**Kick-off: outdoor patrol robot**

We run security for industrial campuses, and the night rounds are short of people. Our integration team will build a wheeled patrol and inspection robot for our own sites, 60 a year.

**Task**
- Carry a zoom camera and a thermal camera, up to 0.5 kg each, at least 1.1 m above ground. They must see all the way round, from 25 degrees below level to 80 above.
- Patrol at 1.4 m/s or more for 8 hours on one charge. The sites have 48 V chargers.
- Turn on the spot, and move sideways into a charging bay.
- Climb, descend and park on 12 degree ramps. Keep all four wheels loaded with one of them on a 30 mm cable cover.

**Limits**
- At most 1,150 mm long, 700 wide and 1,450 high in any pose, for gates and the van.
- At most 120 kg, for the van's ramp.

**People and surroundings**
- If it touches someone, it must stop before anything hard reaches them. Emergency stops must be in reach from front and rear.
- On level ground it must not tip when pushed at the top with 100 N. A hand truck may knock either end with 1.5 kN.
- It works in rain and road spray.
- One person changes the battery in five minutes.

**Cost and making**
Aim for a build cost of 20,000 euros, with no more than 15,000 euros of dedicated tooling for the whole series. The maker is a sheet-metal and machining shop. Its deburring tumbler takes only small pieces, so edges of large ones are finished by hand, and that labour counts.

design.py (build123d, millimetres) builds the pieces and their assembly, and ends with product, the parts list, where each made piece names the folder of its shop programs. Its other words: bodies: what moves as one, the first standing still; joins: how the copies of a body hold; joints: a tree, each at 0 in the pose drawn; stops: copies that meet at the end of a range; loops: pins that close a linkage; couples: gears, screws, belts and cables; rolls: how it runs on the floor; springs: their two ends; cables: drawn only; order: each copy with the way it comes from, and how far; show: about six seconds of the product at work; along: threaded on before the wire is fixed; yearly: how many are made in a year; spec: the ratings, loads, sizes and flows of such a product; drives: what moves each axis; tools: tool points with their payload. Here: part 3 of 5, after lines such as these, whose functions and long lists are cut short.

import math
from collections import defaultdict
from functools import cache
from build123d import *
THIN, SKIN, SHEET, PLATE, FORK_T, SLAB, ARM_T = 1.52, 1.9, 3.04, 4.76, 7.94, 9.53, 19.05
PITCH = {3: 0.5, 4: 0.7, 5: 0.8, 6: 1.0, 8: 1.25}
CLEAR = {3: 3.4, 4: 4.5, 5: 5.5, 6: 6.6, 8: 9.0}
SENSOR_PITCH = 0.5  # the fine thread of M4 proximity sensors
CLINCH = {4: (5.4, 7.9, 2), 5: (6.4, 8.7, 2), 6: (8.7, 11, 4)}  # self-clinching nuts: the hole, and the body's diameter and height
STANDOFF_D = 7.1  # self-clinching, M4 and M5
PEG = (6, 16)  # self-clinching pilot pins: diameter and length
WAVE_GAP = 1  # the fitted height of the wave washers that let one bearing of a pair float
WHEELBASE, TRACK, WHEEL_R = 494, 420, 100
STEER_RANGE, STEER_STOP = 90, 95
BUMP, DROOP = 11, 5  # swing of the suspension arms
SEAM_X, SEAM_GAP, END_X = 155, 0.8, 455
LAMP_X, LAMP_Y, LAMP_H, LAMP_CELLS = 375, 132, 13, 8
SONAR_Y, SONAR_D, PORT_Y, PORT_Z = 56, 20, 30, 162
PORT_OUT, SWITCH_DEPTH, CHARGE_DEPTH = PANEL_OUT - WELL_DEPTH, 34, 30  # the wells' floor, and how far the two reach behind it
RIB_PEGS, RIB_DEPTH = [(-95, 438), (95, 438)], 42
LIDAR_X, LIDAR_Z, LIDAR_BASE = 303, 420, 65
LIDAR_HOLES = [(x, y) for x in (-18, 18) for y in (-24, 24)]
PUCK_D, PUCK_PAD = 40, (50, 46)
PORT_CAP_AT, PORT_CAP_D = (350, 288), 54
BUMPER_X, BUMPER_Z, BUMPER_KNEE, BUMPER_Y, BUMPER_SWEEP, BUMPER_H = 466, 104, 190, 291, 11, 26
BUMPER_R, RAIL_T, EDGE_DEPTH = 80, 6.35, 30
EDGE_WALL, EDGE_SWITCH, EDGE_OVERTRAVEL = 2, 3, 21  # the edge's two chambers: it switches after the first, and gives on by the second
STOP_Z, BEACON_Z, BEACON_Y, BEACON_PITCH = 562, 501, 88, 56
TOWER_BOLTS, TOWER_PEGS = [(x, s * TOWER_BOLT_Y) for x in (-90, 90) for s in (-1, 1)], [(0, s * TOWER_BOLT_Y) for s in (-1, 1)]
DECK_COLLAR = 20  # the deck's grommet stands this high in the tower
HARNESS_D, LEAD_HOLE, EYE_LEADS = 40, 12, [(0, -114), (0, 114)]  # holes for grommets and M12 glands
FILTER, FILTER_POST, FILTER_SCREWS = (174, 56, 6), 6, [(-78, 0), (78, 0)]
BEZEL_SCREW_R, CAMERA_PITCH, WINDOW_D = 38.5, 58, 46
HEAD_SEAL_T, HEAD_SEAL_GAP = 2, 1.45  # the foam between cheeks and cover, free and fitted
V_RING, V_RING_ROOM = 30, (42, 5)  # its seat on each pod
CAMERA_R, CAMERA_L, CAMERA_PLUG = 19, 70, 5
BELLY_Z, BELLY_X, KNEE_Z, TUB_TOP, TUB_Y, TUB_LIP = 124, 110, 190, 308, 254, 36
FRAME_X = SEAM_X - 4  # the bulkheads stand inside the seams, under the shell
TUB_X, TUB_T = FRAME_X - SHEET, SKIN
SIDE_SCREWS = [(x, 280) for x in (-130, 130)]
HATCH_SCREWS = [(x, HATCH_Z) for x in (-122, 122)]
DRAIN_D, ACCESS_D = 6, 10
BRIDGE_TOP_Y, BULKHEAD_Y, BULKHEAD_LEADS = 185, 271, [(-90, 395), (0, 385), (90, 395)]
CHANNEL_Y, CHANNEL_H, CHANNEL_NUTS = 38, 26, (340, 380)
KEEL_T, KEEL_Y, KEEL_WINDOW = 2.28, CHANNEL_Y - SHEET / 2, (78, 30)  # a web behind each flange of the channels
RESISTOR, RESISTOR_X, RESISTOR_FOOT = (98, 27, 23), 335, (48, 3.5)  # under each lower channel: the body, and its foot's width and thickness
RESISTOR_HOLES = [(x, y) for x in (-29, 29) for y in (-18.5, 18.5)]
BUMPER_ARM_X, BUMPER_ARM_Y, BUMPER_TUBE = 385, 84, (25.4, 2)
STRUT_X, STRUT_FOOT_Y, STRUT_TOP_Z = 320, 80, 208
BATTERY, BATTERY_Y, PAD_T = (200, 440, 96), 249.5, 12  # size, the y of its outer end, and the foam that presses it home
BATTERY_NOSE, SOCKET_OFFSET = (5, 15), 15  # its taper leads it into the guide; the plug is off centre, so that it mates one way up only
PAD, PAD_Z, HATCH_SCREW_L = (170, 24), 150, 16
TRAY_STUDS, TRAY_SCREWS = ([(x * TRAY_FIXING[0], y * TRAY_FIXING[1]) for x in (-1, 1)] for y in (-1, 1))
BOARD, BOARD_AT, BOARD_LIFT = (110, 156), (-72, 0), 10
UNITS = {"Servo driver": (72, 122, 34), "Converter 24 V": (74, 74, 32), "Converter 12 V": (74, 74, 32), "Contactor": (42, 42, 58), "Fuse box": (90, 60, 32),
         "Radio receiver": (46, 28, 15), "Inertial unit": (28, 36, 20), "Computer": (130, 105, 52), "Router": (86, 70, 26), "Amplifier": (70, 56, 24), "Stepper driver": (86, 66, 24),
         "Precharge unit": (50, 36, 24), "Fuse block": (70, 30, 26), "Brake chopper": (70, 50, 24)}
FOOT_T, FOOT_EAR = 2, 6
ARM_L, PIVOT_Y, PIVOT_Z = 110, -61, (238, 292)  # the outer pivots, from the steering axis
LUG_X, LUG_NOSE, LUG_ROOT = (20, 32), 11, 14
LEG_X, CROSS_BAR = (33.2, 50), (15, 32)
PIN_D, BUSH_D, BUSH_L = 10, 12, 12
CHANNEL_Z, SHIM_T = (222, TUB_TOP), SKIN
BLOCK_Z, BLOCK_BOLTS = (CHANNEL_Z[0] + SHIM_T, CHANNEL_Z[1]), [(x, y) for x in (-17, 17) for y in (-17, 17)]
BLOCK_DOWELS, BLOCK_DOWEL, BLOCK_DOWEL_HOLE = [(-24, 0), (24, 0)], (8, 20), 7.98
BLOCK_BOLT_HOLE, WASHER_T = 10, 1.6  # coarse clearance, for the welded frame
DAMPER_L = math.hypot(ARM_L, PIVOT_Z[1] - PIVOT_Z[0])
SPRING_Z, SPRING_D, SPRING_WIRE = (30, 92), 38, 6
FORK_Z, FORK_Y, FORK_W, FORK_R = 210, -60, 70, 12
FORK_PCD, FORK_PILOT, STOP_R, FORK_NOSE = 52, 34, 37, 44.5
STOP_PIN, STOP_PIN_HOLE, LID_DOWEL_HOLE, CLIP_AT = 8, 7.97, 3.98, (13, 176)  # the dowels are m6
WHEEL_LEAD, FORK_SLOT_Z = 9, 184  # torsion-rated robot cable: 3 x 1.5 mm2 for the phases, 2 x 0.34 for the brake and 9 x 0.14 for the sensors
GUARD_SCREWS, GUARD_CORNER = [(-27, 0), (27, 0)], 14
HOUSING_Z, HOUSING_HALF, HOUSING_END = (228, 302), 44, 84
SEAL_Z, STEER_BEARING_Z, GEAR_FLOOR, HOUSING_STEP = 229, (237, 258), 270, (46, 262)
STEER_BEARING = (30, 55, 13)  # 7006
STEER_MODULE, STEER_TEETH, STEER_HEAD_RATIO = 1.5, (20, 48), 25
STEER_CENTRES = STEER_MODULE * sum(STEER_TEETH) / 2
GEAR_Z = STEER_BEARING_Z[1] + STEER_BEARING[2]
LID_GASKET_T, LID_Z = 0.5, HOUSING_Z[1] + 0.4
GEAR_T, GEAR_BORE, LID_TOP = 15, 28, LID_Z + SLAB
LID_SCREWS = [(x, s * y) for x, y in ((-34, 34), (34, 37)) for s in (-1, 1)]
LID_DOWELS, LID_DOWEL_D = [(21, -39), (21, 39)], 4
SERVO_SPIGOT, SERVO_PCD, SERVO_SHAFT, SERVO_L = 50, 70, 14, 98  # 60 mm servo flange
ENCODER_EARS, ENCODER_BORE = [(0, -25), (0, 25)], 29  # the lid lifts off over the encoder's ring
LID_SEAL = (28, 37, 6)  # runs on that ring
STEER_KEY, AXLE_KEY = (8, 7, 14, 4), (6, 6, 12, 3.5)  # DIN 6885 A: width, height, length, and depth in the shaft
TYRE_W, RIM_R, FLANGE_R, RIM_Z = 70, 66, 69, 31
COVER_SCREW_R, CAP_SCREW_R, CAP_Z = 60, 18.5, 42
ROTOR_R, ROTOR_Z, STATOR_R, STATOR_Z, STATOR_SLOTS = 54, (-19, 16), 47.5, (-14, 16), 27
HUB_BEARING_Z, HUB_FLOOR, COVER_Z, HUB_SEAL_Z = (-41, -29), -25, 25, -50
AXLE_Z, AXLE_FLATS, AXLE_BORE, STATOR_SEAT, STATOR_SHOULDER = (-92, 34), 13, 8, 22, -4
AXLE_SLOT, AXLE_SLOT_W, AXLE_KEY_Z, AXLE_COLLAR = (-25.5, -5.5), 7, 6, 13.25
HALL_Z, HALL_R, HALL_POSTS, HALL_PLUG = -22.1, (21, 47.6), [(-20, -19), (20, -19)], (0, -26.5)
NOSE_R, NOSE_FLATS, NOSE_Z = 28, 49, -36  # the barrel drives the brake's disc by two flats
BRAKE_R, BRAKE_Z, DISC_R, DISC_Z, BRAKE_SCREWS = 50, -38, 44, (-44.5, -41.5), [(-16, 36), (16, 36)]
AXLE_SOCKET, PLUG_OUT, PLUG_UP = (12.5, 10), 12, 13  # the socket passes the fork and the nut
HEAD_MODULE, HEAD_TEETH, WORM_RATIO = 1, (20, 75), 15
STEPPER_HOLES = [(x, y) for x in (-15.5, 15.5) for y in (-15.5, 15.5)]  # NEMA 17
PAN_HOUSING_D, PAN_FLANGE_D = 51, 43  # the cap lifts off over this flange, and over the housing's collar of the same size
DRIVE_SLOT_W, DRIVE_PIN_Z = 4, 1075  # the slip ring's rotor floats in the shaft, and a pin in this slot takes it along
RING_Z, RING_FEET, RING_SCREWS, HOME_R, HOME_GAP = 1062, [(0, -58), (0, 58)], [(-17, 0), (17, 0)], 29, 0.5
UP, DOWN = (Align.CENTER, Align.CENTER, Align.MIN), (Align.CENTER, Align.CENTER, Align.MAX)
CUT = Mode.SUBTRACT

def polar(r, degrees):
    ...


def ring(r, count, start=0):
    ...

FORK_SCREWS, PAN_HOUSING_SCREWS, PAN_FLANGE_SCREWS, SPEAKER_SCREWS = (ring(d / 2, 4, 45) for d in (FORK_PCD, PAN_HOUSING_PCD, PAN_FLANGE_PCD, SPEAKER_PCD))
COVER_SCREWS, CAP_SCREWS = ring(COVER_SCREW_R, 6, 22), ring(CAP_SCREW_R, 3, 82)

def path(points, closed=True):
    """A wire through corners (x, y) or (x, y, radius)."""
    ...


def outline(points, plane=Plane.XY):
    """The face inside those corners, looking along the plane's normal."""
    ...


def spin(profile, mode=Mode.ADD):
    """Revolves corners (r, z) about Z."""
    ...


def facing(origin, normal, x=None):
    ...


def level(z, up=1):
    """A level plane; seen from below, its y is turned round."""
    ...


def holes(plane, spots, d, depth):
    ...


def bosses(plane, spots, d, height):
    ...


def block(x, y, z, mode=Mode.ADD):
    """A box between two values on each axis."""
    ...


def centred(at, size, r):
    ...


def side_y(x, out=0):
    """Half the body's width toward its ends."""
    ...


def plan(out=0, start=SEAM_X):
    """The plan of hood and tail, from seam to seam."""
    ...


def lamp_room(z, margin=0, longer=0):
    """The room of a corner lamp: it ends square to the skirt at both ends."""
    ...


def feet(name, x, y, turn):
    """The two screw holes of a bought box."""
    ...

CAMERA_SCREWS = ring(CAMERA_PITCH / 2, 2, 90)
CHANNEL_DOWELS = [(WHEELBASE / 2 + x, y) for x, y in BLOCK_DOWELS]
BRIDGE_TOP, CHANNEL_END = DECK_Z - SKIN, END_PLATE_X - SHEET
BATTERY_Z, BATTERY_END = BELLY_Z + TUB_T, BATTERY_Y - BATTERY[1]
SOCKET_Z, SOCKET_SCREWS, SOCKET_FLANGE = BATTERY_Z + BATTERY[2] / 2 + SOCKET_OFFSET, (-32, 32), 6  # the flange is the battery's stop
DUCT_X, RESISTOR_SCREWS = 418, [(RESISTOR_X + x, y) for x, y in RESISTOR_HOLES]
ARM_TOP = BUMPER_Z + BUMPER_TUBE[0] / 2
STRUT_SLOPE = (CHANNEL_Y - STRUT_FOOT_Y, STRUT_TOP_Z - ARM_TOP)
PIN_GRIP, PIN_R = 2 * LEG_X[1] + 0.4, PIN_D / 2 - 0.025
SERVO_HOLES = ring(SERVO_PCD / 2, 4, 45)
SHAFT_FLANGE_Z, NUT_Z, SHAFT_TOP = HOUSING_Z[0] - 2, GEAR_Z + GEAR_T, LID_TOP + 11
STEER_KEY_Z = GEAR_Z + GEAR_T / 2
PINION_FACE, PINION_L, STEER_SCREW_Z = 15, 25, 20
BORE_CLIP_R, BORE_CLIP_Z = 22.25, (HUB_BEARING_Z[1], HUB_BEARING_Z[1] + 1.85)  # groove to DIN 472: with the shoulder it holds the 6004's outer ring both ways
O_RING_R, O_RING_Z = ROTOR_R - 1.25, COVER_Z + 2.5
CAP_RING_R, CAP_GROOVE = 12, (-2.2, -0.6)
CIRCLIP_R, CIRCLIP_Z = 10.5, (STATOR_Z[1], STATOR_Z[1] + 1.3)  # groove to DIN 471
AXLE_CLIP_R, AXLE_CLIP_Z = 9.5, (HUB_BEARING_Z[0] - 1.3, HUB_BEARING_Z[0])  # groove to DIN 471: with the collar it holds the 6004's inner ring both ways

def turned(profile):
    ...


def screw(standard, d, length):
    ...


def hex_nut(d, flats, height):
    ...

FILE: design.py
def make_cable_clip():
    """On the fork's face, about its screw."""
    lead = Plane((-CLIP_AT[0], -5, WHEEL_LEAD / 2 + 1.1), (1, 0, 0), (0, 1, 0))
    with BuildPart() as p:
        block((-CLIP_AT[0], 5), (-5, 5), (0, 1))
        bosses(lead, [(0, 0)], WHEEL_LEAD + 2.1, 10)
        holes(lead.offset(10), [(0, 0)], WHEEL_LEAD + 0.1, 10)
        holes(level(1), [(0, 0)], CLEAR[4], 1)
    return p.part


def make_axle_socket():
    r, (d, length) = AXLE_BORE / 2 - 0.05, AXLE_SOCKET
    return turned([(0, -6), (r, -6), (r, 0), (d / 2, 0), (d / 2, length - 1), (d / 2 - 0.5, length), (0, length)])


def make_wheel_plug():
    """Moulded on the wheel's lead, which leaves it toward +y; the brake plugs into its side."""
    d, length = AXLE_SOCKET
    with BuildPart() as p:
        spin([(d / 2 - 0.2, 2), (8.5, 2), (8.5, 21, 3), (0, 21), (0, length), (d / 2 - 0.2, length)])
        bosses(facing((0, 6.5, PLUG_OUT), (0, 1, 0)), [(0, 0)], WHEEL_LEAD + 4, PLUG_UP - 6.5)
        bosses(facing((6.5, 0, PLUG_OUT), (1, 0, 0)), [(0, 0)], 8, PLUG_UP - 6.5)
    return p.part


def make_wheel_brake():
    """Magnet, springs, armature and pressure plate in one sealed case, screwed to the fork."""
    r, (low, high) = NOSE_R + 3.3, DISC_Z
    with BuildPart() as p:
        spin([(10.1, FORK_Y), (BRAKE_R, FORK_Y), (BRAKE_R, BRAKE_Z), (r, BRAKE_Z), (r, high + 0.2), (DISC_R + 1, high + 0.2), (DISC_R + 1, low - 0.2), (r, low - 0.2), (r, HUB_SEAL_Z - 1.5), (10.1, HUB_SEAL_Z - 1.5)])
        block((-BRAKE_R - 14, 1 - BRAKE_R), (-5, 5), (FORK_Y + 2, FORK_Y + 6))  # release lever, for pushing the robot by hand
        holes(level(FORK_Y, -1), BRAKE_SCREWS, 5, 10)
    return p.part


def make_brake_disc():
    r, (low, high), hub = NOSE_R + 3, DISC_Z, (HUB_SEAL_Z + 0.5, NOSE_Z - 0.5)
    with BuildPart() as p:
        spin([(0, hub[0]), (r, hub[0]), (r, low), (DISC_R, low), (DISC_R, high), (r, high), (r, hub[1]), (0, hub[1])])
        with BuildSketch(level(hub[0])):
            Circle(NOSE_R + 0.1)
            Rectangle(NOSE_FLATS + 0.2, 2 * r, mode=Mode.INTERSECT)
        extrude(amount=hub[1] - hub[0], mode=CUT)
    return p.part


def make_encoder_ring():
    r = LID_SEAL[0] / 2
    return turned([(11.025, -8.5), (r - 0.5, -8.5), (r, -7.5), (r, 8), (r - 0.5, 9), (11.025, 9)])


def make_v_ring():
    """Drawn free: it is stretched onto the pod's neck, and the cheek, 1 away, bends its lip back."""
    r, back = V_RING / 2 - 0.4, V_RING_ROOM[1]
    return turned([(r, 0.4), (r + 3.8, -2), (r + 4.8, -1.2), (r + 1.6, 1), (r + 3.4, 1.6), (r + 3.4, back), (r, back)])


def make_pilot_pin():
    """Its head lies behind the sheet, and its knurled collar bites into the hole."""
    r, length = PEG[0] / 2, PEG[1]
    return turned([(0, -0.8), (r + 1.2, -0.8), (r + 1.2, 0), (r + 0.045, 0), (r + 0.045, 2.5), (r, 2.6), (r, length - 2), (r - 0.6, length), (0, length)])


def make_tray_stud():
    return turned([(0, -7), (2.5, -7), (2.5, 0), (3.5, 0), (3.5, 3.15), (5.5, 3.15), (5.5, 5.85), (0, 5.85)])


def make_filter_mat():
    with BuildPart() as p:
        extrude(outline(centred((0, 0), FILTER[:2], 3)), FILTER[2])
        holes(level(FILTER[2]), FILTER_SCREWS, STANDOFF_D, FILTER[2])  # it hangs on the guard's posts
    return p.part


def make_locknut():
    with BuildPart() as p:
        spin([(12.5, 0), (16, 0), (19, 1.5), (19, 9), (12.5, 9)])
        with PolarLocations(19, 4):
            Box(4, 5, 20, mode=CUT)
    return p.part


def o_ring(r, cord):
    with BuildPart() as p:
        Torus(r + cord / 2, cord / 2)
    return p.part


def make_hub_stator():
    """Laminations on a webbed carrier, with posts for the Hall board."""
    low, high = STATOR_Z
    with BuildPart() as p:
        spin([(STATOR_SEAT / 2, STATOR_SHOULDER + 0.5), (STATOR_SEAT / 2 + 0.5, STATOR_SHOULDER), (17, STATOR_SHOULDER), (17, 0), (30, 0), (30, low), (STATOR_R, low), (STATOR_R, high), (30, high), (30, 6), (17, 6), (17, high), (STATOR_SEAT / 2, high)])
        with PolarLocations(STATOR_R, STATOR_SLOTS):
            Box(9, 3, 40, mode=CUT)
        block((0, STATOR_SEAT / 2 + 2.8), (-AXLE_KEY[0] / 2, AXLE_KEY[0] / 2), (STATOR_SHOULDER, high), CUT)
        holes(level(6), ring(23.5, 4), 9, 6)
        bosses(level(HALL_Z + 1.6), HALL_POSTS, 7, 1 - HALL_Z)
        holes(level(HALL_Z + 1.6 + 8), HALL_POSTS, 3, 8)
        block((-31, -24), (-7, 7), (low + 1, -3))  # the leads' terminal
    return p.part


def make_hub_winding():
    """The end turns of one side."""
    with BuildPart() as p:
        with PolarLocations(38, STATOR_SLOTS, 180 / STATOR_SLOTS):
            Box(10, 6.6, 5, align=UP)
        spin([(32.5, 0), (34, 0), (34, 3), (32.5, 3)])
    return p.part


def make_hub_rotor():
    with BuildPart() as p:
        spin([(STATOR_R + 0.6, ROTOR_Z[0]), (ROTOR_R - 0.5, ROTOR_Z[0]), (ROTOR_R - 0.05, ROTOR_Z[0] + 0.5), (ROTOR_R - 0.05, ROTOR_Z[1]), (STATOR_R + 0.6, ROTOR_Z[1])])
        with PolarLocations(STATOR_R + 0.6, 30):  # gaps between the 30 magnets
            Box(5, 1, 40, mode=CUT)
    return p.part

def make_steering_servo():
    """A 60 mm planetary head and motor, the shaft toward -z."""
    with BuildPart() as p:
        extrude(outline(centred((0, 0), (60, 60), 4)), 10)
        bosses(level(10), [(0, 0)], 58, 36)
        extrude(outline(centred((0, 0), (60, 60), 9), level(46)), 40)
        bosses(level(86), [(0, 0)], 52, SERVO_L - 86)
        bosses(level(-3), [(0, 0)], SERVO_SPIGOT - 0.04, 3)
        block((-14, 14), (-40, -29), (58, 74))  # socket
        holes(level(10), SERVO_HOLES, 5, 10)
        holes(level(12), [(0, 0)], 17.1, 15)
    return p.part


def make_servo_shaft():
    with BuildPart() as p:
        spin([(0, -35), (SERVO_SHAFT / 2 - 0.5, -35), (SERVO_SHAFT / 2 - 0.01, -34.5), (SERVO_SHAFT / 2 - 0.01, -4), (8.5, -4), (8.5, 11.9), (0, 11.9)])
        block((4, SERVO_SHAFT / 2 + 2), (-2.49, 2.49), (-33, -13))
    return p.part


def make_steering_encoder():
    with BuildPart() as p:
        with BuildSketch():
            SlotOverall(2 * ENCODER_EARS[1][1] + 9, 9, rotation=90)
        extrude(amount=3)
        bosses(level(0), [(0, 0)], 38, 10)
        block((-27, -17), (-6, 6), (1, 9))
        holes(level(10), [(0, 0)], ENCODER_BORE, 10)
        holes(level(3), ENCODER_EARS, CLEAR[3], 3)
    return p.part


def damper_length(swing):
    across, up = polar(ARM_L, swing)
    return math.hypot(across, PIVOT_Z[1] - PIVOT_Z[0] - up)


PISTON_Z = (52, 60)


def damper_end(profile, eye_z):
    with BuildPart() as p:
        spin(profile)
        with Locations(Plane.YZ * Pos(0, eye_z)):
            Cylinder(11, 18)
            Cylinder(8, 2 * LUG_X[0] - 0.4)
            Cylinder(PIN_D / 2 + 0.01, 2 * LUG_X[0], mode=CUT)
    return p.part


def make_damper_body():
    low, high = PISTON_Z[0] + damper_length(BUMP) - DAMPER_L, PISTON_Z[1] + damper_length(-DROOP) - DAMPER_L
    seat = SPRING_Z[0]
    return damper_end([(0, 6), (7, 6), (7, 14), (12, 20), (12, seat - 4), (19.5, seat - 4), (19.5, seat), (12.5, seat), (12.5, 72), (5.05, 72), (5.05, high), (10, high), (10, low), (0, low)], 0)


def make_damper_rod():
    seat = SPRING_Z[1]
    return damper_end([(0, PISTON_Z[0]), (9.95, PISTON_Z[0]), (9.95, PISTON_Z[1]), (5, PISTON_Z[1]), (5, seat - 8), (12.5, seat - 8), (12.5, seat), (19.5, seat), (19.5, seat + 4), (10, seat + 6), (7, DAMPER_L - 14),
                       (7, DAMPER_L - 6), (0, DAMPER_L - 6)], DAMPER_L)


def make_worm_stepper():
    """A NEMA 17 stepper on a worm head; the output points to -z, the motor lies toward +y."""
    with BuildPart() as p:
        extrude(outline(centred((0, 0), (42, 42), 3)), 42)
        extrude(outline(centred((0, 21), (42, 42), 7), Plane.XZ.offset(-21)), -34)
        bosses(level(-2), [(0, 0)], 22, 2)
        bosses(facing((0, 55, 21), (0, 1, 0)), [(0, 0)], 36, 10)  # encoder
        block((20, 27), (36, 52), (16, 26))  # socket
        holes(level(8), STEPPER_HOLES, 3, 8)
        holes(level(30), [(0, 0)], 8.05, 32)
    return p.part


def make_worm_shaft():
    with BuildPart() as p:
        spin([(0, -26), (3.6, -26), (3.99, -25.6), (3.99, 29.9), (0, 29.9)])
        block((-4, 4), (3.5, 5), (-26, -6), CUT)
    return p.part


def make_slip_ring():
    with BuildPart() as p:
        spin([(0, -26), (11, -26), (11, -2.5), (22, -2.5), (22, 0), (4.05, 0), (4.05, -20), (0, -20)])
        holes(level(0), RING_SCREWS, CLEAR[3], 2.5)
    return p.part


def lead_ends(name):
    """Where leads meet a bought box, in its own frame, with their diameters."""
    length, width, height = UNITS[name]
    ends = {}
    for place in PLACES[name]:
        for cable in CABLES:
            for (_, at, way), out in ((cable["through"][0], 1), (cable["through"][-1], -1)):
                at, ahead = ((place.inverse() * Pos(Vector(at) + Vector(way) * s)).position for s in (0, out))
                if abs(at.X) < length / 2 + 1 and abs(at.Y) < width / 2 + 1 and 0 < at.Z < height + 1:
                    ends[tuple(round(v) for v in at)] = facing(at, [round(v) for v in ahead - at]), cable["d"]
    return ends.values()


def box_unit(name):
    """A bought box on its foot, with cooling ribs on the drivers, converters and computer, and a keyed plug for each lead."""
    length, width, height = UNITS[name]
    with BuildPart() as p:
        extrude(outline(centred((0, 0), (length + 2 * FOOT_EAR + 10, min(width, 30)), 4)), FOOT_T)
        extrude(outline(centred((0, 0), (length, width), 3)), height)
        holes(level(FOOT_T), feet(name, 0, 0, 0), CLEAR[4], FOOT_T)
        if height > 30 and width > 60:
            with Locations(level(height)), GridLocations(0, 9, 1, int(width / 9) - 2):
                Box(length, 5, 6, align=DOWN, mode=CUT)
        for mouth, d in lead_ends(name):
            with Locations(mouth):
                Cylinder((d + 5) / 2, 12)
                Box(2, d + 6.5, 9)
    return p.part


def make_battery():
    (width, length, height), (taper, nose) = BATTERY, BATTERY_NOSE
    plug = SOCKET_Z - BATTERY_Z
    with BuildPart() as p:
        loft([outline(centred((0, height / 2), (width - 2 * d, height - 2 * d), 5), Plane.XZ.offset(y)) for d, y in ((0, 0), (0, length - nose), (taper, length))], ruled=True)
        block((-22, 22), (-length, 12 - length), (plug - 10, plug + 10), CUT)
        block((-50, 50), (-30, 0), (48, 72), CUT)  # grip: the fingers hook up behind a lip
        block((-50, 50), (-30, -6), (48, 90), CUT)
    return p.part


def make_battery_socket():
    with BuildPart() as p:
        extrude(outline(centred((0, 0), (74, 24), 4)), -SOCKET_FLANGE)
        extrude(outline(centred((0, 0), (43.6, 19.6), 2), level(-SOCKET_FLANGE - 11)), SOCKET_FLANGE + 19)
        holes(level(0), [(u, 0) for u in SOCKET_SCREWS], 3, SOCKET_FLANGE)
    return p.part


def make_lidar():
    with BuildPart() as p:
        extrude(outline(centred((0, 0), (LIDAR_BASE, LIDAR_BASE), 5)), 20)
        spin([(0, 20), (27, 20), (27, 29), (25, 31), (0, 31)])
        holes(level(7), LIDAR_HOLES, 3, 7)
    return p.part


def make_radio_antenna():
    with BuildPart() as p:
        loft([outline(centred((dx, 0), size, r), level(z)) for dx, size, r, z in ((0, (98, 62), 26, 0), (0, (98, 62), 26, 9), (10, (66, 46), 20, 25), (14, (40, 26), 11, 30))], ruled=True)
        bosses(level(-12), [(0, 0)], 12, 12)
    return p.part


def make_corner_lamp():
    """A bent LED strip; its lens stands in the skirt's slot."""
    lens, back = lamp_room(0, -0.3, -2.2), lamp_room(0, 3, 3)
    edge = path(plan(), closed=False)
    first, last = (edge.param_at_point(p) for p in ((END_X, LAMP_Y, 0), (LAMP_X, side_y(LAMP_X), 0)))
    with BuildPart() as p:
        extrude(outline(plan(-SKIN - 0.1)), 20, both=True)
        add(back, mode=Mode.INTERSECT)
        with BuildPart():
            extrude(outline(plan(-0.4)), 20, both=True)
            add(lens, mode=Mode.INTERSECT)
        extrude(outline(plan(-SKIN - 7)), 20, both=True, mode=CUT)
        for k in range(1, LAMP_CELLS):  # the lens is parted into cells, one for each LED
            along = first + (last - first) * k / LAMP_CELLS
            with Locations(Plane(edge @ along, edge % along, (0, 0, 1))):
                Box(2, 2.4, LAMP_H - 1, mode=CUT)
    return p.part


def make_beacon():
    with BuildPart() as p:
        loft([outline(centred((0, 0), (88 - d, 28 - d), 13 - d / 2), level(z)) for d, z in ((0, 0), (0, 6), (8, 11))], ruled=True)
        bosses(level(-6), [(0, 0)], 8, 6)
        for d, depth in ((CLEAR[4], 11), (8, 5)):
            holes(level(11), [(s * BEACON_PITCH / 2, 0) for s in (-1, 1)], d, depth)
    return p.part


def make_speaker():
    with BuildPart() as p:
        spin([(29, 0), (43, 0), (43, 3), (31, 3), (22, 20), (25, 20), (25, 36), (0, 36), (0, 12), (10, 14)])
        holes(level(3), SPEAKER_SCREWS, 4.2, 3)
    return p.part


def make_camera():
    with BuildPart() as p:
        spin([(0, -CAMERA_L), (CAMERA_R - 1, -CAMERA_L), (CAMERA_R, 1 - CAMERA_L), (CAMERA_R, -3), (0, -3)])
        block((-5, 5), (-4, 4), (-CAMERA_L - CAMERA_PLUG, -CAMERA_L))  # keyed plug
        with BuildSketch():
            SlotOverall(CAMERA_PITCH + 9, 30, rotation=90)
            Circle(23)
        extrude(amount=-3)
        spin([(0, 0), (19.5, 0), (19.5, 5), (16, 5), (14, 2), (0, 4)])
        holes(level(0), CAMERA_SCREWS, CLEAR[3], 3)
    return p.part


def panel_part(head, depth):
    """A 22 mm panel fitting: the head's corners above the panel, the body below it."""
    return turned([(0, -depth), (10, -depth), (10, -14), (11, -14), (11, 0), *head])


def grommet(hole, sheet, collar=2):
    r, wall = hole / 2, min(hole / 6, 3)
    return turned([(r - wall, -sheet - 2), (r - 0.5, -sheet - 2), (r + 0.8, -sheet - 0.5), (r + 0.8, -sheet), (r, -sheet), (r, 0), (r + wall, 0), (r + wall, collar), (r - wall, collar)])


def membrane_grommet(name):
    """Its membrane is pierced where a lead passes any of its copies."""
    pierced = {}
    for place in PLACES[name]:
        for cable in CABLES:
            stops = [(place.inverse() * Pos(Vector(at))).position for _, at, _ in cable["through"]]
            for a, b in zip(stops, stops[1:]):
                if a.Z * b.Z < 0 and (at := a + (b - a) * (a.Z / (a.Z - b.Z))).length < HARNESS_D / 2:
                    spot = round(at.X), round(at.Y)
                    pierced[spot] = max(cable["d"], pierced.get(spot, 0))
    with BuildPart() as p:
        add(grommet(HARNESS_D, SHEET))
        bosses(level(-1), [(0, 0)], HARNESS_D - 4, 1.5)
        for spot, d in pierced.items():
            holes(level(0.5), [spot], d + 0.2, 1.5)
    return p.part


def make_hatch_screw():
    with BuildPart() as p:
        add(screw("ISO7380", 5, HATCH_SCREW_L))
        bosses(level(0), [(0, 0)], 1.2, 2.5)  # the pin that keeps a plain key out
    return p.part


def make_access_plug():
    r = ACCESS_D / 2
    return turned([(0, -2), (r + 2, -2), (r + 2, 0), (r + 0.5, 0), (r + 0.5, TUB_T - 0.6), (r - 0.3, TUB_T - 0.1), (0, TUB_T - 0.1)])


def make_cable_gland():
    with BuildPart() as p:
        add(hex_nut(6.6, 15, 3.5))
        spin([(3.3, -8), (6, -8), (6, 5.5), (8.35, 5.5), (8.35, 16), (6, 22), (3.3, 22)])
    return p.part


def make_brake_resistor():
    """A wire-wound resistor in a ribbed aluminium case."""
    (length, width, height), (foot, t) = RESISTOR, RESISTOR_FOOT
    with BuildPart() as p:
        extrude(outline(centred((0, 0), (length, foot), 3)), t)
        extrude(outline(centred((0, 0), (length, width), 0)), height)
        with Locations(level(height)), GridLocations(0, 6, 1, 4):
            Box(length, 3, 3, align=DOWN, mode=CUT)
        holes(level(t), RESISTOR_HOLES, CLEAR[4], t)
    return p.part


def dowel(d, length, edge):
    return turned([(0, 0), (d / 2 - edge, 0), (d / 2, edge), (d / 2, length - edge), (d / 2 - edge, length), (0, length)])


def make_pivot_bush():
    return turned([(PIN_D / 2 + 0.02, -1), (9, -1), (9, 0), (BUSH_D / 2 + 0.02, 0), (BUSH_D / 2 + 0.02, BUSH_L - 1.5), (BUSH_D / 2 - 0.2, BUSH_L - 1), (PIN_D / 2 + 0.02, BUSH_L - 1)])


def make_wheel_encoder():
    """Small enough for the cover's bearing to pass over it."""
    return turned([(0, -5), (AXLE_BORE / 2 - 0.05, -5), (AXLE_BORE / 2 - 0.05, 0), (7, 0), (7, 1.8), (3, 1.8), (3, 3.2), (0, 3.2)])


def make_slip_ring_rotor():
    with BuildPart() as p:
        spin([(0, -19.9), (4, -19.9), (4, 3), (4.75, 3), (4.75, 20), (0, 20)])
        bosses(facing((0, 0, DRIVE_PIN_Z - RING_Z), (0, 1, 0)), [(0, 0)], DRIVE_SLOT_W - 0.4, 8.5)
    return p.part


def make_home_sensor():
    return turned([(0, -10), (2, -10), (2, 10), (0, 10)])


def make_lidar_dome():
    return turned([(0, 31), (24, 31), (24, 65, 23), (0, 65)])


def make_positioning_antenna():
    return turned([(0, -8), (6, -8), (6, 0), (PUCK_D / 2, 0), (PUCK_D / 2, 14, 3), (0, 14)])


def make_ultrasonic_sensor():
    return turned([(0, -12), (8, -12), (8, 0), (SONAR_D / 2, 0), (SONAR_D / 2 - 1, 2), (7, 2), (7, 1.5), (0, 1.5)])


def make_side_camera():
    return turned([(0, -8), (10, -8), (10, 0), (14, 0), (14, 2), (8, 4, 6), (0, 4.5)])


def make_blanking_plug():
    r = PORT_CAP_D / 2
    return turned([(0, -1), (r - 5, -1), (r - 5, -4), (r - 3.1, -4), (r - 3.1, 0), (r, 0), (r - 1, 0.8), (0, 0.8)])


def make_stop_button():
    return panel_part([(14, 0), (14, 4), (8, 5), (8, 11), (15, 11), (15, 19, 5), (0, 20)], 34)


def make_main_switch():
    return panel_part([(17, 0), (17, 4), (12, 5), (10, 16, 2), (0, 16)], SWITCH_DEPTH)


def make_charge_socket():
    return panel_part([(15, 0), (15, 3), (13, 3), (13, 12, 2), (0, 12)], CHARGE_DEPTH)


# ======== The pieces
SILVER, WHITE, BLACK, FRAME_BLACK = "#b9bdc3 paint", "#eeeeea paint", "#16181c paint", "#24262a paint"
SHEET_ALU, ALU, STEEL = "aluminium 5052-H32", "aluminium 6061-T6", "mild steel S235"
MADE = {
    (STEEL, FRAME_BLACK): ["Tub", "Tub end", "Closed tub end", "Keel web", "Bridge", "Root plate", "Channel", "End plate", "Bumper strut", "Rail web", "Battery guide", "Lead guard"],
    (STEEL, WHITE): ["Left side", "Right side"],
    (SHEET_ALU, WHITE): ["Battery hatch"],
    (STEEL, "zinc steel"): ["Pan plate", "Ring bracket", "Tilt mount", "Lidar bracket"],
    ("structural steel S355", FRAME_BLACK): ["Fork", "Bumper rail", "Bumper arm"],
    (SHEET_ALU, SILVER): ["Hood skirt", "Hood roof", "Tail skirt", "Tail roof", "Seam rib", "Middle shell", "Seam lip", "Bay door", "Door tongue"],
    (SHEET_ALU, BLACK): ["Tower wall", "Tower base", "Tower top", "Roof curb", "Tower face", "Tower chin", "Recess liner", "Door frame", "Tower door", "Vent cowl", "Tower tray", "Tower cap", "Head cover", "Number plate"],
    (SHEET_ALU, "aluminium"): ["Electronics tray", "Filter guard", "Block shim"],
    (ALU, "aluminium"): ["Axle block", "Suspension arm", "Steering housing A", "Steering housing B", "Steering lid", "Pan housing", "Head gear"],
    (ALU, BLACK): ["Hub barrel", "Hub cover", "Hub cap", "Head cheek", "Head floor", "Lens bezel"],
    ("stainless steel 420", "stainless steel"): ["Pan shaft"],
    ("stainless steel 303", "stainless steel"): ["Pivot pin", "Tilt shaft"],
    ("alloy steel 42CrMo4", "zinc steel"): ["Steering shaft", "Axle"],
    ("alloy steel 42CrMo4", "blackened steel"): ["Steering gear", "Steering pinion", "Head pinion"],
    ("PA12", BLACK): ["Hood fascia left", "Hood fascia right", "Tail fascia left", "Tail fascia right", "Nose panel", "Service panel", "Shoulder", "Speaker grille", "Camera pod"],
    ("PA12", SILVER): ["Lidar pad", "Hood antenna pad", "Tail antenna pad"],
    ("ASA", SILVER): ["Tower cover"],
    ("ASA", "grey plastic"): ["Cover boss"],
    ("rubber NR", "black rubber"): ["Tyre"],
    ("rubber NBR", "black rubber"): ["Lid gasket"],
    ("foam", "black foam"): ["Hatch pad", "Hatch gasket", "Bezel gasket", "Door gasket"],
    ("FR4", "green"): ["Chassis board", "Hall board"],
}
PIECES = {name: {"folder": name.lower().replace(" ", "_"), "material": material, "finish": finish} for (material, finish), names in MADE.items() for name in names}


def thread(d, start, end, male=False, pitch=None):
    return {"male": male, "d": d, "pitch": pitch or PITCH[d], "from": list(start), "to": list(end)}


def taps(d, spots, z0, z1):
    return [thread(d, (x, y, z0), (x, y, z1)) for x, y in spots]


def buy(names, what, grams=None, finish=None, **words):
    for k, name in enumerate([names] if isinstance(names, str) else names):
        pick = lambda v: v[k] if isinstance(v, tuple) else v
        PIECES[name] = {key: pick(v) for key, v in dict(bought=what, grams=grams, finish=finish, **words).items() if pick(v) is not None}


BEARINGS = {"6004": (20, 42, 12), "6002": (15, 32, 9), "6805": (25, 37, 7), "6804": (20, 32, 7), "7006": STEER_BEARING}
for number in ("6004", "6002", "6805", "6804"):
    buy([f"Bearing {number} inner", f"Bearing {number} outer"], f"BEARING {number}")
buy(["Bearing 7006 inner", "Bearing 7006 outer"], "angular contact ball bearing 7006, 30 x 55 x 13", (45, 70), "steel")
for name, size in (("Wheel seal", "20 x 35 x 7"), ("Steering seal", "35 x 55 x 7"), ("Pan seal", "28 x 37 x 6"), ("Lid seal", "{} x {} x {}".format(*LID_SEAL))):
    buy(name, f"radial shaft seal {size}", None, "black rubber", material="rubber NBR")
buy("Cover O-ring", f"ORING {2 * O_RING_R}x1.5")
buy("V-ring", f"V-ring face seal V-{V_RING}A", 2, "black rubber", material="rubber NBR")
buy("Head seal", f"self-adhesive closed-cell foam tape 9 x {HEAD_SEAL_T}", 1, "black foam", material="foam")
for name, size, free in (("Wheel wave washer", "15.3 x 20", 1.6), ("Tilt wave washer", "20.3 x 23.5", 1.8)):
    buy(name, f"wave spring washer {size} x 0.3, three waves, {free} free and {WAVE_GAP} fitted", 1, "stainless steel", material="stainless spring steel 301")
buy("Cap O-ring", f"ORING {2 * CAP_RING_R}x1.2")
buy("Encoder magnet", "NdFeB disc magnet 6 x 3, magnetised across its diameter", 0.6, "chrome")
buy("E-clip", "DIN6799 8")
buy("Axle nut", "ISO10511 M16x1.5")
buy("Sensor nut", f"ISO4035 M4x{SENSOR_PITCH}")
buy("Earth stud", "STUD M4x8")
buy("Earth nut", "ISO4032 M4")
buy("Cable gland", "GLAND M12")
buy("Gland nut", "locknut M12 x 1.5 for a cable gland", 1, "black plastic", threads=[thread(12, (0, 0, 0), (0, 0, 4), pitch=1.5)])
buy("Axle washer", "ISO7089 M16")
buy("Stop pin", f"hardened dowel pin ISO 8734 {STOP_PIN} m6 x 24", 9, "steel")
buy("Lid dowel", "ISO2338 4x14")
buy("Tilt stop pin", "ISO2338 4x14")
buy("Block dowel", "pull dowel ISO 8735 {} m6 x {}".format(*BLOCK_DOWEL), 7, "steel")
buy("Block washer", "ISO7089 M8")
buy("Pilot pin", "headed self-clinching pilot pin {} x {}, knurled".format(*PEG), 4, "stainless steel")
buy("Board standoff", f"STANDOFF M3x{BOARD_LIFT}")
buy("Door standoff", "STANDOFF M5x16")
buy("Filter standoff", f"STANDOFF M4x{FILTER_POST}")
for d in CLINCH:
    buy(f"Clinch nut M{d}", f"CLINCH M{d}")
for name, key, grams in (("Parallel key", AXLE_KEY, 3), ("Steering key", STEER_KEY, 5)):
    buy(name, "parallel key DIN 6885 A {} x {} x {}".format(*key), grams, "steel")
for name, size, grams in (("Circlip", f"DIN 471 {STATOR_SEAT} x 1.2", 2), ("Axle circlip", "DIN 471 20 x 1.2", 1), ("Hub circlip", "DIN 472 42 x 1.75", 5)):
    buy(name, f"circlip {size}", grams, "blackened steel", material="spring steel", flexible=True)
buy("Tray stud", "shoulder screw DIN 923 M5 x 3", 4, "steel", threads=[thread(5, (0, 0, 0), (0, 0, -7), True)])
buy("Cable clip", f"P-clip for a {WHEEL_LEAD} mm cable", 2, "stainless steel")
buy("Axle socket", "sealed and keyed motor socket, 3 x 20 A and 9 signal pins, potted", 5, "black plastic")
buy("Wheel plug", "moulded right-angle motor plug, 3 x 20 A and 9 signal pins, with a brake socket", 15, "black rubber", material="TPU")
buy(["Wheel brake", "Brake disc"], "sealed spring-applied brake 48 V, 10 N m, 3 W to hold open, with hand release", (720, 80), (BLACK, "steel"), threads=(taps(5, [(x, -z) for x, z in BRAKE_SCREWS], FORK_Y, FORK_Y + 10), None))
buy("Pan washer", f"self-adhesive closed-cell foam washer {PAN_FLANGE_D} x {PAN_HOUSING_D} x 4.5", 1, "black foam", material="foam")
buy("Filter mat", "open-cell filter mat {} x {} x {}".format(*FILTER), 2, "black foam", material="foam")
buy("Locknut", "locknut KMK5 M25 x 1.5, self-locking", 28, "steel", threads=[thread(25, (0, 0, 0), (0, 0, 9), pitch=1.5)])
buy("Weld nut", "weld nut DIN 929 M8", 5, "steel", material=STEEL, threads=taps(8, [(0, 0)], 0, 6.5))
buy("Hatch screw", f"tamper-proof button screw M5 x {HATCH_SCREW_L}, hexagon socket with pin", 3, "stainless steel", threads=[thread(5, (0, 0, 0), (0, 0, -HATCH_SCREW_L), True)])
buy("Access plug", f"rubber sealing plug for a {ACCESS_D} mm hole", 1, "black rubber", material="rubber EPDM")
buy("Pivot bush", "flanged polymer plain bearing 10 x 12 x 12", 1, "dark grey plastic", material="acetal (POM)")
buy(["Damper body", "Damper rod", "Coil spring"], "coil-over damper 125 mm with end stops, spring 80 N/mm, 66.6 mm free and 62 fitted", (190, 110, 150), (BLACK, "chrome", "#c0281e paint"), material=(None, None, "spring steel"))
buy(["Hub stator", "Hub winding", "Hub rotor"], "frameless outer-rotor motor 48 V 350 W, 9 N m, 25 N m peak", (1200, 75, 530), ("steel", "copper", "steel"), threads=(taps(3, HALL_POSTS, HALL_Z + 1.6, HALL_Z + 9.6), None, None))
buy("Wheel encoder", "on-axis magnetic encoder 5 V, 1024 lines", 3, "green plastic")
buy(["Steering servo", "Servo shaft"], f"sealed servo gearmotor 48 V 100 W, planetary {STEER_HEAD_RATIO}:1, 7 N m", (1350, 70), ("#2b2d31 paint", "steel"), threads=(taps(5, SERVO_HOLES, 0, 10), None))
buy(["Steering encoder", "Encoder ring"], "potted absolute magnetic ring encoder 5 V, 22 mm bore, ring with a ground seal land", (20, 30), ("black plastic", "steel"))
buy(["Worm stepper", "Worm shaft"], f"NEMA 17 stepper gearmotor with encoder, 24 V 12 W, 1.2 A, self-locking worm {WORM_RATIO}:1, 1 N m", (400, 20), ("#2b2d31 paint", "steel"), threads=(taps(3, STEPPER_HOLES, 0, 8), None))
buy(["Slip ring", "Slip ring rotor"], "capsule slip ring, 22 mm, 24 ways of 2 A with Ethernet, with drive pin and plugs", (30, 8), "black plastic")
buy("Home sensor", f"inductive proximity sensor M4 x {SENSOR_PITCH}, 24 V, 1.5 mm range on all metals", 2, "stainless steel", threads=[thread(4, (0, 0, -10), (0, 0, 10), True, SENSOR_PITCH)])
buy("Battery", "lithium battery pack 48 V 35 Ah, 13S7P, with BMS protection and thermistor", 10000, "#2f3f66 plastic")
buy("Battery socket", "polarised self-aligning blind-mate battery connector 60 V 60 A, potted, with a face seal", 60, "black plastic", threads=taps(3, [(u, 0) for u in SOCKET_SCREWS], -SOCKET_FLANGE, 0))
for name, what, grams, finish in (("Servo driver", "two-axis servo driver 48 V, 15 A and 5 A, 30 A peak, CAN, safe torque off that also cuts its brake output", 430, BLACK), ("Converter 24 V", "DC converter 48 V to 24 V 5 A", 300, "aluminium"),
                                  ("Converter 12 V", "DC converter 48 V to 12 V 15 A", 300, "aluminium"), ("Contactor", "DC contactor 60 V 100 A with mirror contact, coil 12 V 0.3 A", 190, "black plastic"),
                                  ("Fuse box", "fuse box 58 V with negative bus: 50 A, 5 x 20 A, 2 x 7.5 A and 5 A", 210, "black plastic"), ("Radio receiver", "2.4 GHz radio receiver 5 V, SBUS, with antenna socket", 15, "black plastic"),
                                  ("Inertial unit", "sealed inertial measuring unit 12 V, CAN", 45, "#d9822b paint"), ("Computer", "fanless embedded computer 12 V 40 W", 950, "dark grey paint"),
                                  ("Router", "5G router 12 V 8 W with RTK receiver and passive PoE ports, each fused at 1 A", 260, "dark grey paint"), ("Amplifier", "audio amplifier 12 V 30 W", 110, "aluminium"),
                                  ("Stepper driver", "two-axis closed-loop stepper driver 24 V 2 A", 150, BLACK), ("Precharge unit", "precharge relay 60 V with a 10 ohm 25 W resistor, coil 12 V", 70, "aluminium"),
                                  ("Fuse block", "blade fuse block with two rails: 12 V with 5 A, 4 A and 4 A, 24 V with 3 A", 70, "black plastic"),
                                  ("Brake chopper", "brake chopper for a 48 V bus, on at 56 V, 20 A, with inputs for thermal switches", 110, "aluminium")):
    buy(name, what, grams, finish)
buy("Brake resistor", "sealed brake resistor 6.8 ohm 150 W in an aluminium case, with thermal switch", 175, "aluminium")
buy(["Lidar", "Lidar dome"], "360 degree dome lidar 12 V 6.5 W", (235, 30), ("aluminium", "#14282a plastic"), threads=(taps(3, LIDAR_HOLES, 0, 7), None))
buy("Positioning antenna", "GNSS puck antenna 5 V, adhesive base, SMA socket", 25, "black plastic")
buy("Radio antenna", "low-profile antenna for 5G, Wi-Fi and 2.4 GHz control, adhesive base, SMA sockets", 110, "#4d535c plastic")
buy("Ultrasonic sensor", "sealed ultrasonic ranging module 12 V with its own driver, CAN", 10, "black plastic")
buy("Corner lamp", "potted LED strip lamp 12 V 2 W with sealed plugs", 20, "#30343a plastic")
for name, colour in (("Red beacon", "#c8232c"), ("Blue beacon", "#2350d8")):
    buy(name, f"potted LED warning lamp 12 V 3 W, {name.split()[0].lower()}", 35, f"{colour} plastic")
buy("Speaker", "weatherproof loudspeaker 4 ohm 30 W", 330, "black plastic")
buy("Zoom camera", "zoom camera block 12 V 4 W", 260, "#0c0e14 plastic")
buy("Thermal camera", "thermal camera block 12 V 3 W", 210, "#0c0e14 plastic")
buy("Side camera", "sealed wide-angle camera 12 V 1 W", 15, "#8d9096 plastic")
buy("Window", f"glass window {WINDOW_D} x 2", 8, "clear", material="glass")
buy("Thermal window", f"germanium window {WINDOW_D} x 2, hard-coated for 8 to 14 um", 18, "blackened steel")
buy("Bumper edge", f"pressure-sensitive safety edge {EDGE_DEPTH} x {BUMPER_H}, two NC channels, switches at {EDGE_SWITCH} mm, {EDGE_OVERTRAVEL} mm overtravel, adhesive foot", 260, "#3a3b3f rubber", material="rubber EPDM")
PANEL_THREAD = [thread(22, (0, 0, 0), (0, 0, -14), True, 1)]
buy("Stop button", "emergency stop button 22 mm, two NC contacts 24 V 3 A", 45, "#b3202a plastic", threads=PANEL_THREAD)
buy("Main switch", "rotary battery switch 22 mm, 60 V 63 A", 80, "#b3202a plastic", threads=PANEL_THREAD)
buy("Charge socket", "sealed charge socket 22 mm with cap, 60 V 10 A", 35, "black plastic", threads=PANEL_THREAD)
buy("Panel nut", "panel nut M22 x 1", 4, "black plastic", threads=[thread(22, (0, 0, 0), (0, 0, 5), pitch=1)])
buy("Deck grommet", f"rubber grommet with a {DECK_COLLAR} mm collar, for a {HARNESS_D} mm hole in 5 mm sheet", 20, "black rubber", material="rubber EPDM")
for name, hole, sheet, grams in (("Grommet", HARNESS_D, 3, 6), ("Small grommet", LEAD_HOLE, 3, 1)):
    buy(name, f"rubber grommet for a {hole} mm hole in {sheet} mm sheet", grams, "black rubber", material="rubber EPDM")
for name, leads in (("Corner grommet", 5), ("Middle grommet", 9)):
    buy(name, f"split membrane grommet for a {HARNESS_D} mm hole in 3 mm sheet, pierced for {leads} leads", 8, "black rubber", material="rubber EPDM")
buy("Blanking plug", "blanking plug for a 48 mm hole", 6, SILVER, material="ASA")
SCREW_KINDS = {"Cap screw": "ISO4762", "Button screw": "ISO7380", "Countersunk screw": "ISO10642", "Set screw": "ISO4026"}
WHEEL_SCREWS = ("Button screw M4x12", "Button screw M3x8", "Set screw M4x4")
buy("Plastics screw", "TAPPING 3.5x13")

# ======== Where each copy stands, what it moves with, and when it goes in
PLACES, BODIES, JOINS, JOINTS, LOOPS, COUPLES, DRIVES, STOPS, SPRINGS, CABLES = defaultdict(list), defaultdict(list, frame=[]), [], [], [], [], [], [], [], []
X, Y, Z = Vector(1, 0, 0), Vector(0, 1, 0), Vector(0, 0, 1)
HERE, ABOUT = Location(), Rot(0, 0, 180)


def on(plane, spots=((0, 0),)):
    return [Location(plane) * Pos(*spot) for spot in spots]


def numbers(vector):
    return [round(v, 4) + 0.0 for v in vector]


class Bench:
    """One sub-assembly: places and ways are given in its own frame."""

    def __init__(self, frame=HERE, body="frame"):
        self.frame, self.body, self.steps = frame, body, []

    def point(self, *at):
        return numbers((self.frame * Pos(*at)).position)

    def way(self, vector):
        return numbers((self.frame * Pos(vector)).position - self.frame.position)

    def aside(self, place=HERE, body=None):
        return Bench(self.frame * place, body or self.body)

    def copy(self, piece, place=HERE, body=None):
        PLACES[piece].append(self.frame * place)
        BODIES[body or self.body].append(name := f"{piece}-{len(PLACES[piece])}")
        return name

    def step(self, names, *moves):
        """moves: from its place outward."""
        how = {"path": [self.way(m) for m in moves]} if len(moves) > 1 else {"from": self.way(moves[0].normalized()), "travel": round(moves[0].length, 1)} if moves else {}
        self.steps.append({"put": names, **how})

    def put(self, piece, place=HERE, *moves, body=None, **joins):
        """joins: the kind, and the copy or copies that it is joined to."""
        names = [self.copy(piece, p, body) for p in (place if isinstance(place, list) else [place])]
        self.step(names, *moves)
        JOINS.extend([name, other, kind] for kind, others in joins.items() for other in ([others] if isinstance(others, str) else others) for name in names)
        return names if isinstance(place, list) else names[0]

    def screws(self, piece, places, body=None, out_by=0):
        kind, _, size = piece.rpartition(" ")
        if kind in SCREW_KINDS:
            buy(piece, f"{SCREW_KINDS[kind]} {size}", finish="stainless steel" if piece in WHEEL_SCREWS else None)
        out = (places[0] * Pos(Z)).position - places[0].position
        return self.put(piece, places, out * (out_by or float(size.partition("x")[2] or 13) + 4), body=body)

    def unit(self, fixed, moving, place, body, *moves, moving_place=None):
        """The two parts of a bought unit."""
        names = [self.copy(fixed, place), self.copy(moving, moving_place or place, body)]
        self.step(names, *moves)
        return names

    def bearing(self, number, place, seat, shaft_body, move):
        outer, inner = self.unit(f"Bearing {number} outer", f"Bearing {number} inner", place, shaft_body, move)
        JOINS.append([outer, seat, "press"])
        return inner

    def add(self, name, other, *moves):
        self.steps.append({"group": name, "steps": other.steps})
        self.step([f"@{name}"], *moves)

    def hinge(self, name, parent, child, at, axis, span=None, kind="hinge", **words):
        JOINTS.append({"name": name, "type": kind, "on": parent, "moves": child, "at": self.point(*at), "axis": self.way(axis), **({"range": list(span)} if span else {}), **words})

    def nuts(self, d, plane, spots, sheet):
        """Self-clinching nuts, on the side that the plane looks to."""
        self.put(f"Clinch nut M{d}", on(plane, spots), plane.z_dir * 6, press=sheet)

    def box(self, name, place, move):
        unit = self.put(name, place, move)
        self.screws("Cap screw M4x8", [place * Pos(x, y, FOOT_T) for x, y in feet(name, 0, 0, 0)], out_by=move.length)
        return unit


def radial(z, r):
    """The place of a set screw that comes from +y."""
    return [Location(facing((0, r, z), (0, 1, 0)))]


robot = Bench()
ENDS = {"hood": ABOUT, "tail": HERE}
CHANNELS = (Pos(0, 0, CHANNEL_Z[1]), Pos(0, 0, CHANNEL_Z[0]) * Rot(180, 0, 0))
STRUT = Pos(0, STRUT_FOOT_Y, ARM_TOP) * Rot(math.degrees(math.atan2(STRUT_SLOPE[1], STRUT_SLOPE[0])), 0, 0) * Pos(0, 0, -SHEET / 2)
STRUTS = (STRUT, Pos(0, -STRUT.position.Y, STRUT.position.Z) * Rot(180 - STRUT.orientation.X, 0, 0))

# ---- Frame: MIG welded, then powder coated
tub = robot.put("Tub")
robot.put("Battery guide", HERE, Y * 480, weld=tub)
for s in (-1, 1):
    robot.put("Keel web", Location(Plane.XZ.offset(-s * KEEL_Y)), Y * (s * 230), weld=tub)
for place in on(level(TUB_TOP - TUB_T, -1), TRAY_STUDS + TRAY_SCREWS):
    robot.put("Clinch nut M5", place, -Z * 6, Y * math.copysign(30, place.position.Y), press=tub)
tub_ends = {}
for side, piece, turn, spots in (("left", "Closed tub end", HERE, SIDE_SCREWS), ("right", "Tub end", ABOUT, SIDE_SCREWS + HATCH_SCREWS)):
    bench = robot.aside(turn * Location(Plane.XZ.offset(TUB_Y)))
    tub_ends[side] = bench.put(piece, weld=tub)
    bench.nuts(5, level(0, -1), [(x, -z) for x, z in spots], tub_ends[side])
    robot.add(f"{side} tub end", bench, Vector(bench.way(Z * 20)))
bench = Bench()
bridge = bench.put("Bridge")
bench.put("Weld nut", on(level(BRIDGE_TOP - SHEET, -1), TOWER_BOLTS), -Z * 20, weld=bridge)
bench.put("Pilot pin", on(level(BRIDGE_TOP - SHEET), TOWER_PEGS), -Z * 20, press=bridge)
for turn, way in ((HERE, -X), (ABOUT, X)):
    bench.put("Pilot pin", [turn * p for p in on(Plane.YZ.offset(TUB_X), RIB_PEGS)], way * 20, press=bridge)
robot.add("bridge", bench, Z * 130)
JOINS.append([bridge, tub, "weld"])
rails, ducts = {}, {}
for end, turn in ENDS.items():
    bench = robot.aside(turn)
    root = bench.put("Root plate", Location(Plane.YZ.offset(TUB_X)), X * 20, weld=[tub, bridge])
    channels = ducts[end] = [bench.put("Channel", place, X * 20, weld=root) for place in CHANNELS]
    bench.nuts(4, level(BLOCK_Z[1], -1), [(x, 0) for x in CHANNEL_NUTS], channels[0])
    bench.nuts(4, level(CHANNEL_Z[0]), RESISTOR_SCREWS, channels[1])
    plate = bench.put("End plate", Location(Plane.YZ.offset(CHANNEL_END)), X * 20, weld=channels)
    arms = bench.put("Bumper arm", [Pos(BUMPER_ARM_X, s * BUMPER_ARM_Y, BUMPER_Z) for s in (-1, 1)], -Z * 30, weld=plate)
    rails[end] = bench.put("Bumper rail", Pos(0, 0, BUMPER_Z), X * 30, weld=arms)
    for s, arm, strut in zip((-1, 1), arms, STRUTS[::-1]):
        bench.put("Bumper strut", strut, Vector(0, 20 * s, 10), weld=[arm, plate, channels[1]])
        bench.put("Rail web", Pos(0, 0, BUMPER_Z) * Rot(0 if s > 0 else 180, 0, 0), Vector(-20, 10 * s, 0), weld=[arm, rails[end]])
    robot.steps += bench.steps

for end, turn in ENDS.items():
    bench = robot.aside(turn)
    axle_block = bench.put("Axle block", Pos(WHEELBASE / 2, 0, 0), -Z, Y * 110)
    bench.put("Block dowel", [Pos(x, y, CHANNEL_Z[1] + SHEET - BLOCK_DOWEL[1]) for x, y in CHANNEL_DOWELS], Z * 25, press=axle_block)
    bench.put("Block shim", Pos(WHEELBASE / 2, 0, CHANNEL_Z[0]), Y * 80)
    for place, channel, out in zip(CHANNELS, ducts[end], (Z, -Z)):
        seats = [place * Pos(WHEELBASE / 2 + x, y, SHEET) for x, y in BLOCK_BOLTS]
        bench.put("Block washer", seats, out * 10)
        bench.screws("Cap screw M8x20", [seat * Pos(0, 0, WASHER_T) for seat in seats])
        bench.put("Grommet", place * Pos(DUCT_X, 0, SHEET), out * 10, snap=channel)
    for spot in BULKHEAD_LEADS:
        bench.put("Corner grommet" if spot[0] else "Middle grommet", on(Plane.YZ.offset(FRAME_X), [spot]), X * 10, snap=bridge)
    bench.put("Bumper edge", Pos(0, 0, BUMPER_Z), X * 40, glue=rails[end])
    seat = CHANNELS[1] * Pos(RESISTOR_X, 0, SHEET)
    bench.put("Brake resistor", seat, -Z * 30)
    bench.screws("Cap screw M4x10", [seat * Pos(x, y, RESISTOR_FOOT[1]) for x, y in RESISTOR_HOLES], out_by=35)
    robot.steps += bench.steps
socket = Plane.XZ.offset(SOCKET_FLANGE - BATTERY_END)
robot.put("Battery socket", on(socket, [(0, SOCKET_Z)])[0], Y * 480)
robot.screws("Cap screw M3x6", on(socket.offset(THIN), [(u, SOCKET_Z) for u in SOCKET_SCREWS]))
robot.put("Access plug", on(Plane.XZ.offset(TUB_Y), [(u, SOCKET_Z) for u in SOCKET_SCREWS]), Y * 10, press=tub_ends["left"])


# ---- Corners
def build_wheel(hub, name, fork_body):
    """A direct-drive hub motor in its tyre, with its brake; gives the socket, the stator, the rotor and the tyre."""
    core = hub.aside(body=fork_body)
    axle = core.put("Axle")
    core.put("Parallel key", Pos(STATOR_SEAT / 2 - AXLE_KEY[3], 0, AXLE_KEY_Z), X * 10, press=axle)
    stator = core.copy("Hub stator")
    core.step([stator, core.copy("Hub winding", Pos(0, 0, STATOR_Z[1])), core.copy("Hub winding", Pos(0, 0, STATOR_Z[0]) * Rot(180, 0, 0))], Z * 60)
    JOINS.append([stator, axle, "press"])
    core.put("Circlip", Pos(0, 0, CIRCLIP_Z[0]), Z * 25, snap=axle)
    core.put("Hall board", Pos(0, 0, HALL_Z), -Z * 55)
    core.screws("Button screw M3x8", on(level(HALL_Z, -1), [(x, -y) for x, y in HALL_POSTS]))
    socket = core.put("Axle socket", Pos(0, 0, AXLE_Z[0]) * Rot(180, 0, 0), -Z * 12, glue=axle)

    barrel = hub.put("Hub barrel")
    hub.bearing("6004", Pos(0, 0, HUB_BEARING_Z[0]), barrel, fork_body, Z * 80)
    hub.put("Hub circlip", Pos(0, 0, BORE_CLIP_Z[0]), Z * 70, snap=barrel)
    rotor = hub.put("Hub rotor", HERE, Z * 55, glue=barrel)
    tyre = hub.put("Tyre", HERE, Z * 75, glue=barrel)
    hub.add(f"{name} stator", core, Z * 140)
    hub.put("Axle circlip", Pos(0, 0, AXLE_CLIP_Z[1] - 1.2), -Z * 65, body=fork_body, snap=axle)
    hub.put("Wheel seal", Pos(0, 0, HUB_SEAL_Z), -Z * 65, press=barrel)
    hub.put("Wheel wave washer", Pos(0, 0, COVER_Z - WAVE_GAP), Z * 15, body=fork_body)
    lid = hub.aside()
    lid.bearing("6002", Pos(0, 0, COVER_Z), lid.put("Hub cover"), fork_body, -Z * 15)
    lid.put("Cover O-ring", Pos(0, 0, O_RING_Z), -Z * 10)
    hub.add(f"{name} cover", lid, Z * 20)
    hub.screws("Button screw M4x12", on(level(TYRE_W / 2), COVER_SCREWS))
    hub.put("Wheel encoder", Pos(0, 0, AXLE_Z[1]), Z * 20, body=fork_body, glue=axle)
    lid = hub.aside(Pos(0, 0, CAP_Z))
    lid.put("Encoder magnet", Pos(0, 0, -3), -Z * 8, glue=lid.put("Hub cap"))
    lid.put("Cap O-ring", Pos(0, 0, sum(CAP_GROOVE) / 2), -Z * 6)
    hub.add(f"{name} cap", lid, Z * 12)
    hub.screws("Button screw M3x8", on(level(CAP_Z + 4), CAP_SCREWS))
    hub.unit("Brake disc", "Wheel brake", HERE, fork_body, -Z * 70)
    return socket, stator, rotor, tyre


def build_steering(unit, name, hand):
    """Housing, shaft, fork and gearmotor."""
    fork_body, pinion_body = f"{name} fork", f"{name} pinion"
    housing = unit.put("Steering housing A" if hand > 0 else "Steering housing B")
    lower = unit.bearing("7006", Pos(0, 0, STEER_BEARING_Z[0]), housing, fork_body, -Z * 30)
    unit.put("Steering seal", Pos(0, 0, SEAL_Z), -Z * 12, press=housing)
    stem = unit.aside(body=fork_body)
    fork = stem.put("Fork")
    stem.put("Stop pin", Pos(0, STOP_R, FORK_Z), Z * 15, press=fork)
    stem.screws("Set screw M4x4", radial(FORK_Z + FORK_T / 2, STOP_R + STOP_PIN / 2 + 4))
    shaft = stem.put("Steering shaft", HERE, Z * 30)
    stem.screws("Countersunk screw M6x16", on(level(FORK_Z, -1), FORK_SCREWS))
    stem.put("Lead guard", HERE, Vector(0, 10, -10))
    stem.screws("Button screw M4x8", on(level(FORK_Z - THIN, -1), GUARD_SCREWS))
    unit.add(f"{name} fork", stem, -Z * 110)  # a sleeve through the empty upper seat backs the lower bearing's inner ring
    upper = unit.bearing("7006", Pos(0, 0, STEER_BEARING_Z[1]), housing, fork_body, Z * 70)  # pressed by both rings at once, with housing and shaft backed from below
    JOINS.extend([inner, shaft, "press"] for inner in (lower, upper))
    unit.put("Steering key", Pos(GEAR_BORE / 2 - STEER_KEY[3], 0, STEER_KEY_Z), X * 8, Z * 60, body=fork_body, press=shaft)
    wheel_gear = unit.put("Steering gear", Pos(0, 0, GEAR_Z), Z * 60, body=fork_body)
    unit.put("Locknut", Pos(0, 0, NUT_Z), Z * 45, body=fork_body)
    unit.put("Lid dowel", [Pos(hand * x, y, HOUSING_Z[1] - 7) for x, y in LID_DOWELS], Z * 12, press=housing)

    top = unit.aside(Rot(0, 0, 0 if hand > 0 else 180))
    unit.put("Lid gasket", Pos(0, 0, HOUSING_Z[1]) * Rot(0, 0, 0 if hand > 0 else 180), Z * 30)
    top.put("Lid seal", Pos(0, 0, LID_Z), -Z * 10, press=top.put("Steering lid", Pos(0, 0, LID_Z)))
    spindle = Pos(STEER_CENTRES, 0, 0) * Rot(0, 0, 180 / STEER_TEETH[0])
    servo = top.unit("Steering servo", "Servo shaft", Pos(STEER_CENTRES, 0, LID_TOP) * Rot(0, 0, 0 if hand > 0 else 180), pinion_body, Z * 45, moving_place=spindle * Pos(0, 0, LID_TOP))
    top.screws("Countersunk screw M5x16", on(level(LID_Z, -1), [(STEER_CENTRES + x, y) for x, y in SERVO_HOLES]))
    seat = spindle * Pos(0, 0, GEAR_Z + 1)
    pinion = top.put("Steering pinion", seat, -Z * 30, body=pinion_body)
    top.screws("Set screw M4x5", [seat * p for p in radial(STEER_SCREW_Z, SERVO_SHAFT / 2 + 4.99)], pinion_body)
    unit.add(f"{name} lid", top, Z * 55)
    unit.screws("Cap screw M5x20", on(level(LID_TOP), [(hand * x, y) for x, y in LID_SCREWS]))
    encoder = unit.unit("Steering encoder", "Encoder ring", Pos(0, 0, LID_TOP) * (HERE if hand > 0 else ABOUT), fork_body, Z * 110)
    JOINS.append([encoder[1], shaft, "glue"])
    unit.screws("Cap screw M3x10", on(level(LID_TOP + 3), ENCODER_EARS))

    ratio = STEER_TEETH[1] / STEER_TEETH[0]
    unit.hinge(f"{name} steering", unit.body, fork_body, (0, 0, GEAR_Z), Z, (-STEER_RANGE, STEER_RANGE))
    unit.hinge(f"{name} pinion", unit.body, pinion_body, (hand * STEER_CENTRES, 0, GEAR_Z), Z)
    COUPLES.append({"follows": f"{name} pinion", "drive": f"{name} steering", "ratio": -ratio, "between": [pinion, wheel_gear]})
    DRIVES.append({"joint": f"{name} steering", "by": servo, "rated": 16, "peak": 40, "speed": 180})


def hang_arm(corner, name, place, body):
    bench = corner.aside(place, body)
    arm = bench.put("Suspension arm")
    for s in (-1, 1):
        bench.put("Pivot bush", [Location(facing((s * LEG_X[0], y, 0), (s, 0, 0))) for y in (0, ARM_L)], X * (-s * 16), press=arm)
    corner.add(name, bench, Y * 150)


def pin_through(corner, y, z, outward, body):
    """Pins come from the robot's end; the clip goes on at the other side."""
    place = Location(Plane((outward * PIN_GRIP / 2, y, z), (0, -1, 0), (-outward, 0, 0)))
    corner.put("Pivot pin", place, X * (outward * (PIN_GRIP + 8)), body=body)
    corner.put("E-clip", place * Pos(0, 0, PIN_GRIP + 0.05) * Rot(0, 0, 90 * outward * (1 if z == PIVOT_Z[1] else -1) if y == PIVOT_Y else 0), *([Z * (14 if z == PIVOT_Z[1] else -14)] if y == PIVOT_Y else [Y * 14]), body=body)


CORNERS = {"front left": (-1, -1), "front right": (-1, 1), "rear left": (1, -1), "rear right": (1, 1)}
corners, WHEELS = {}, []
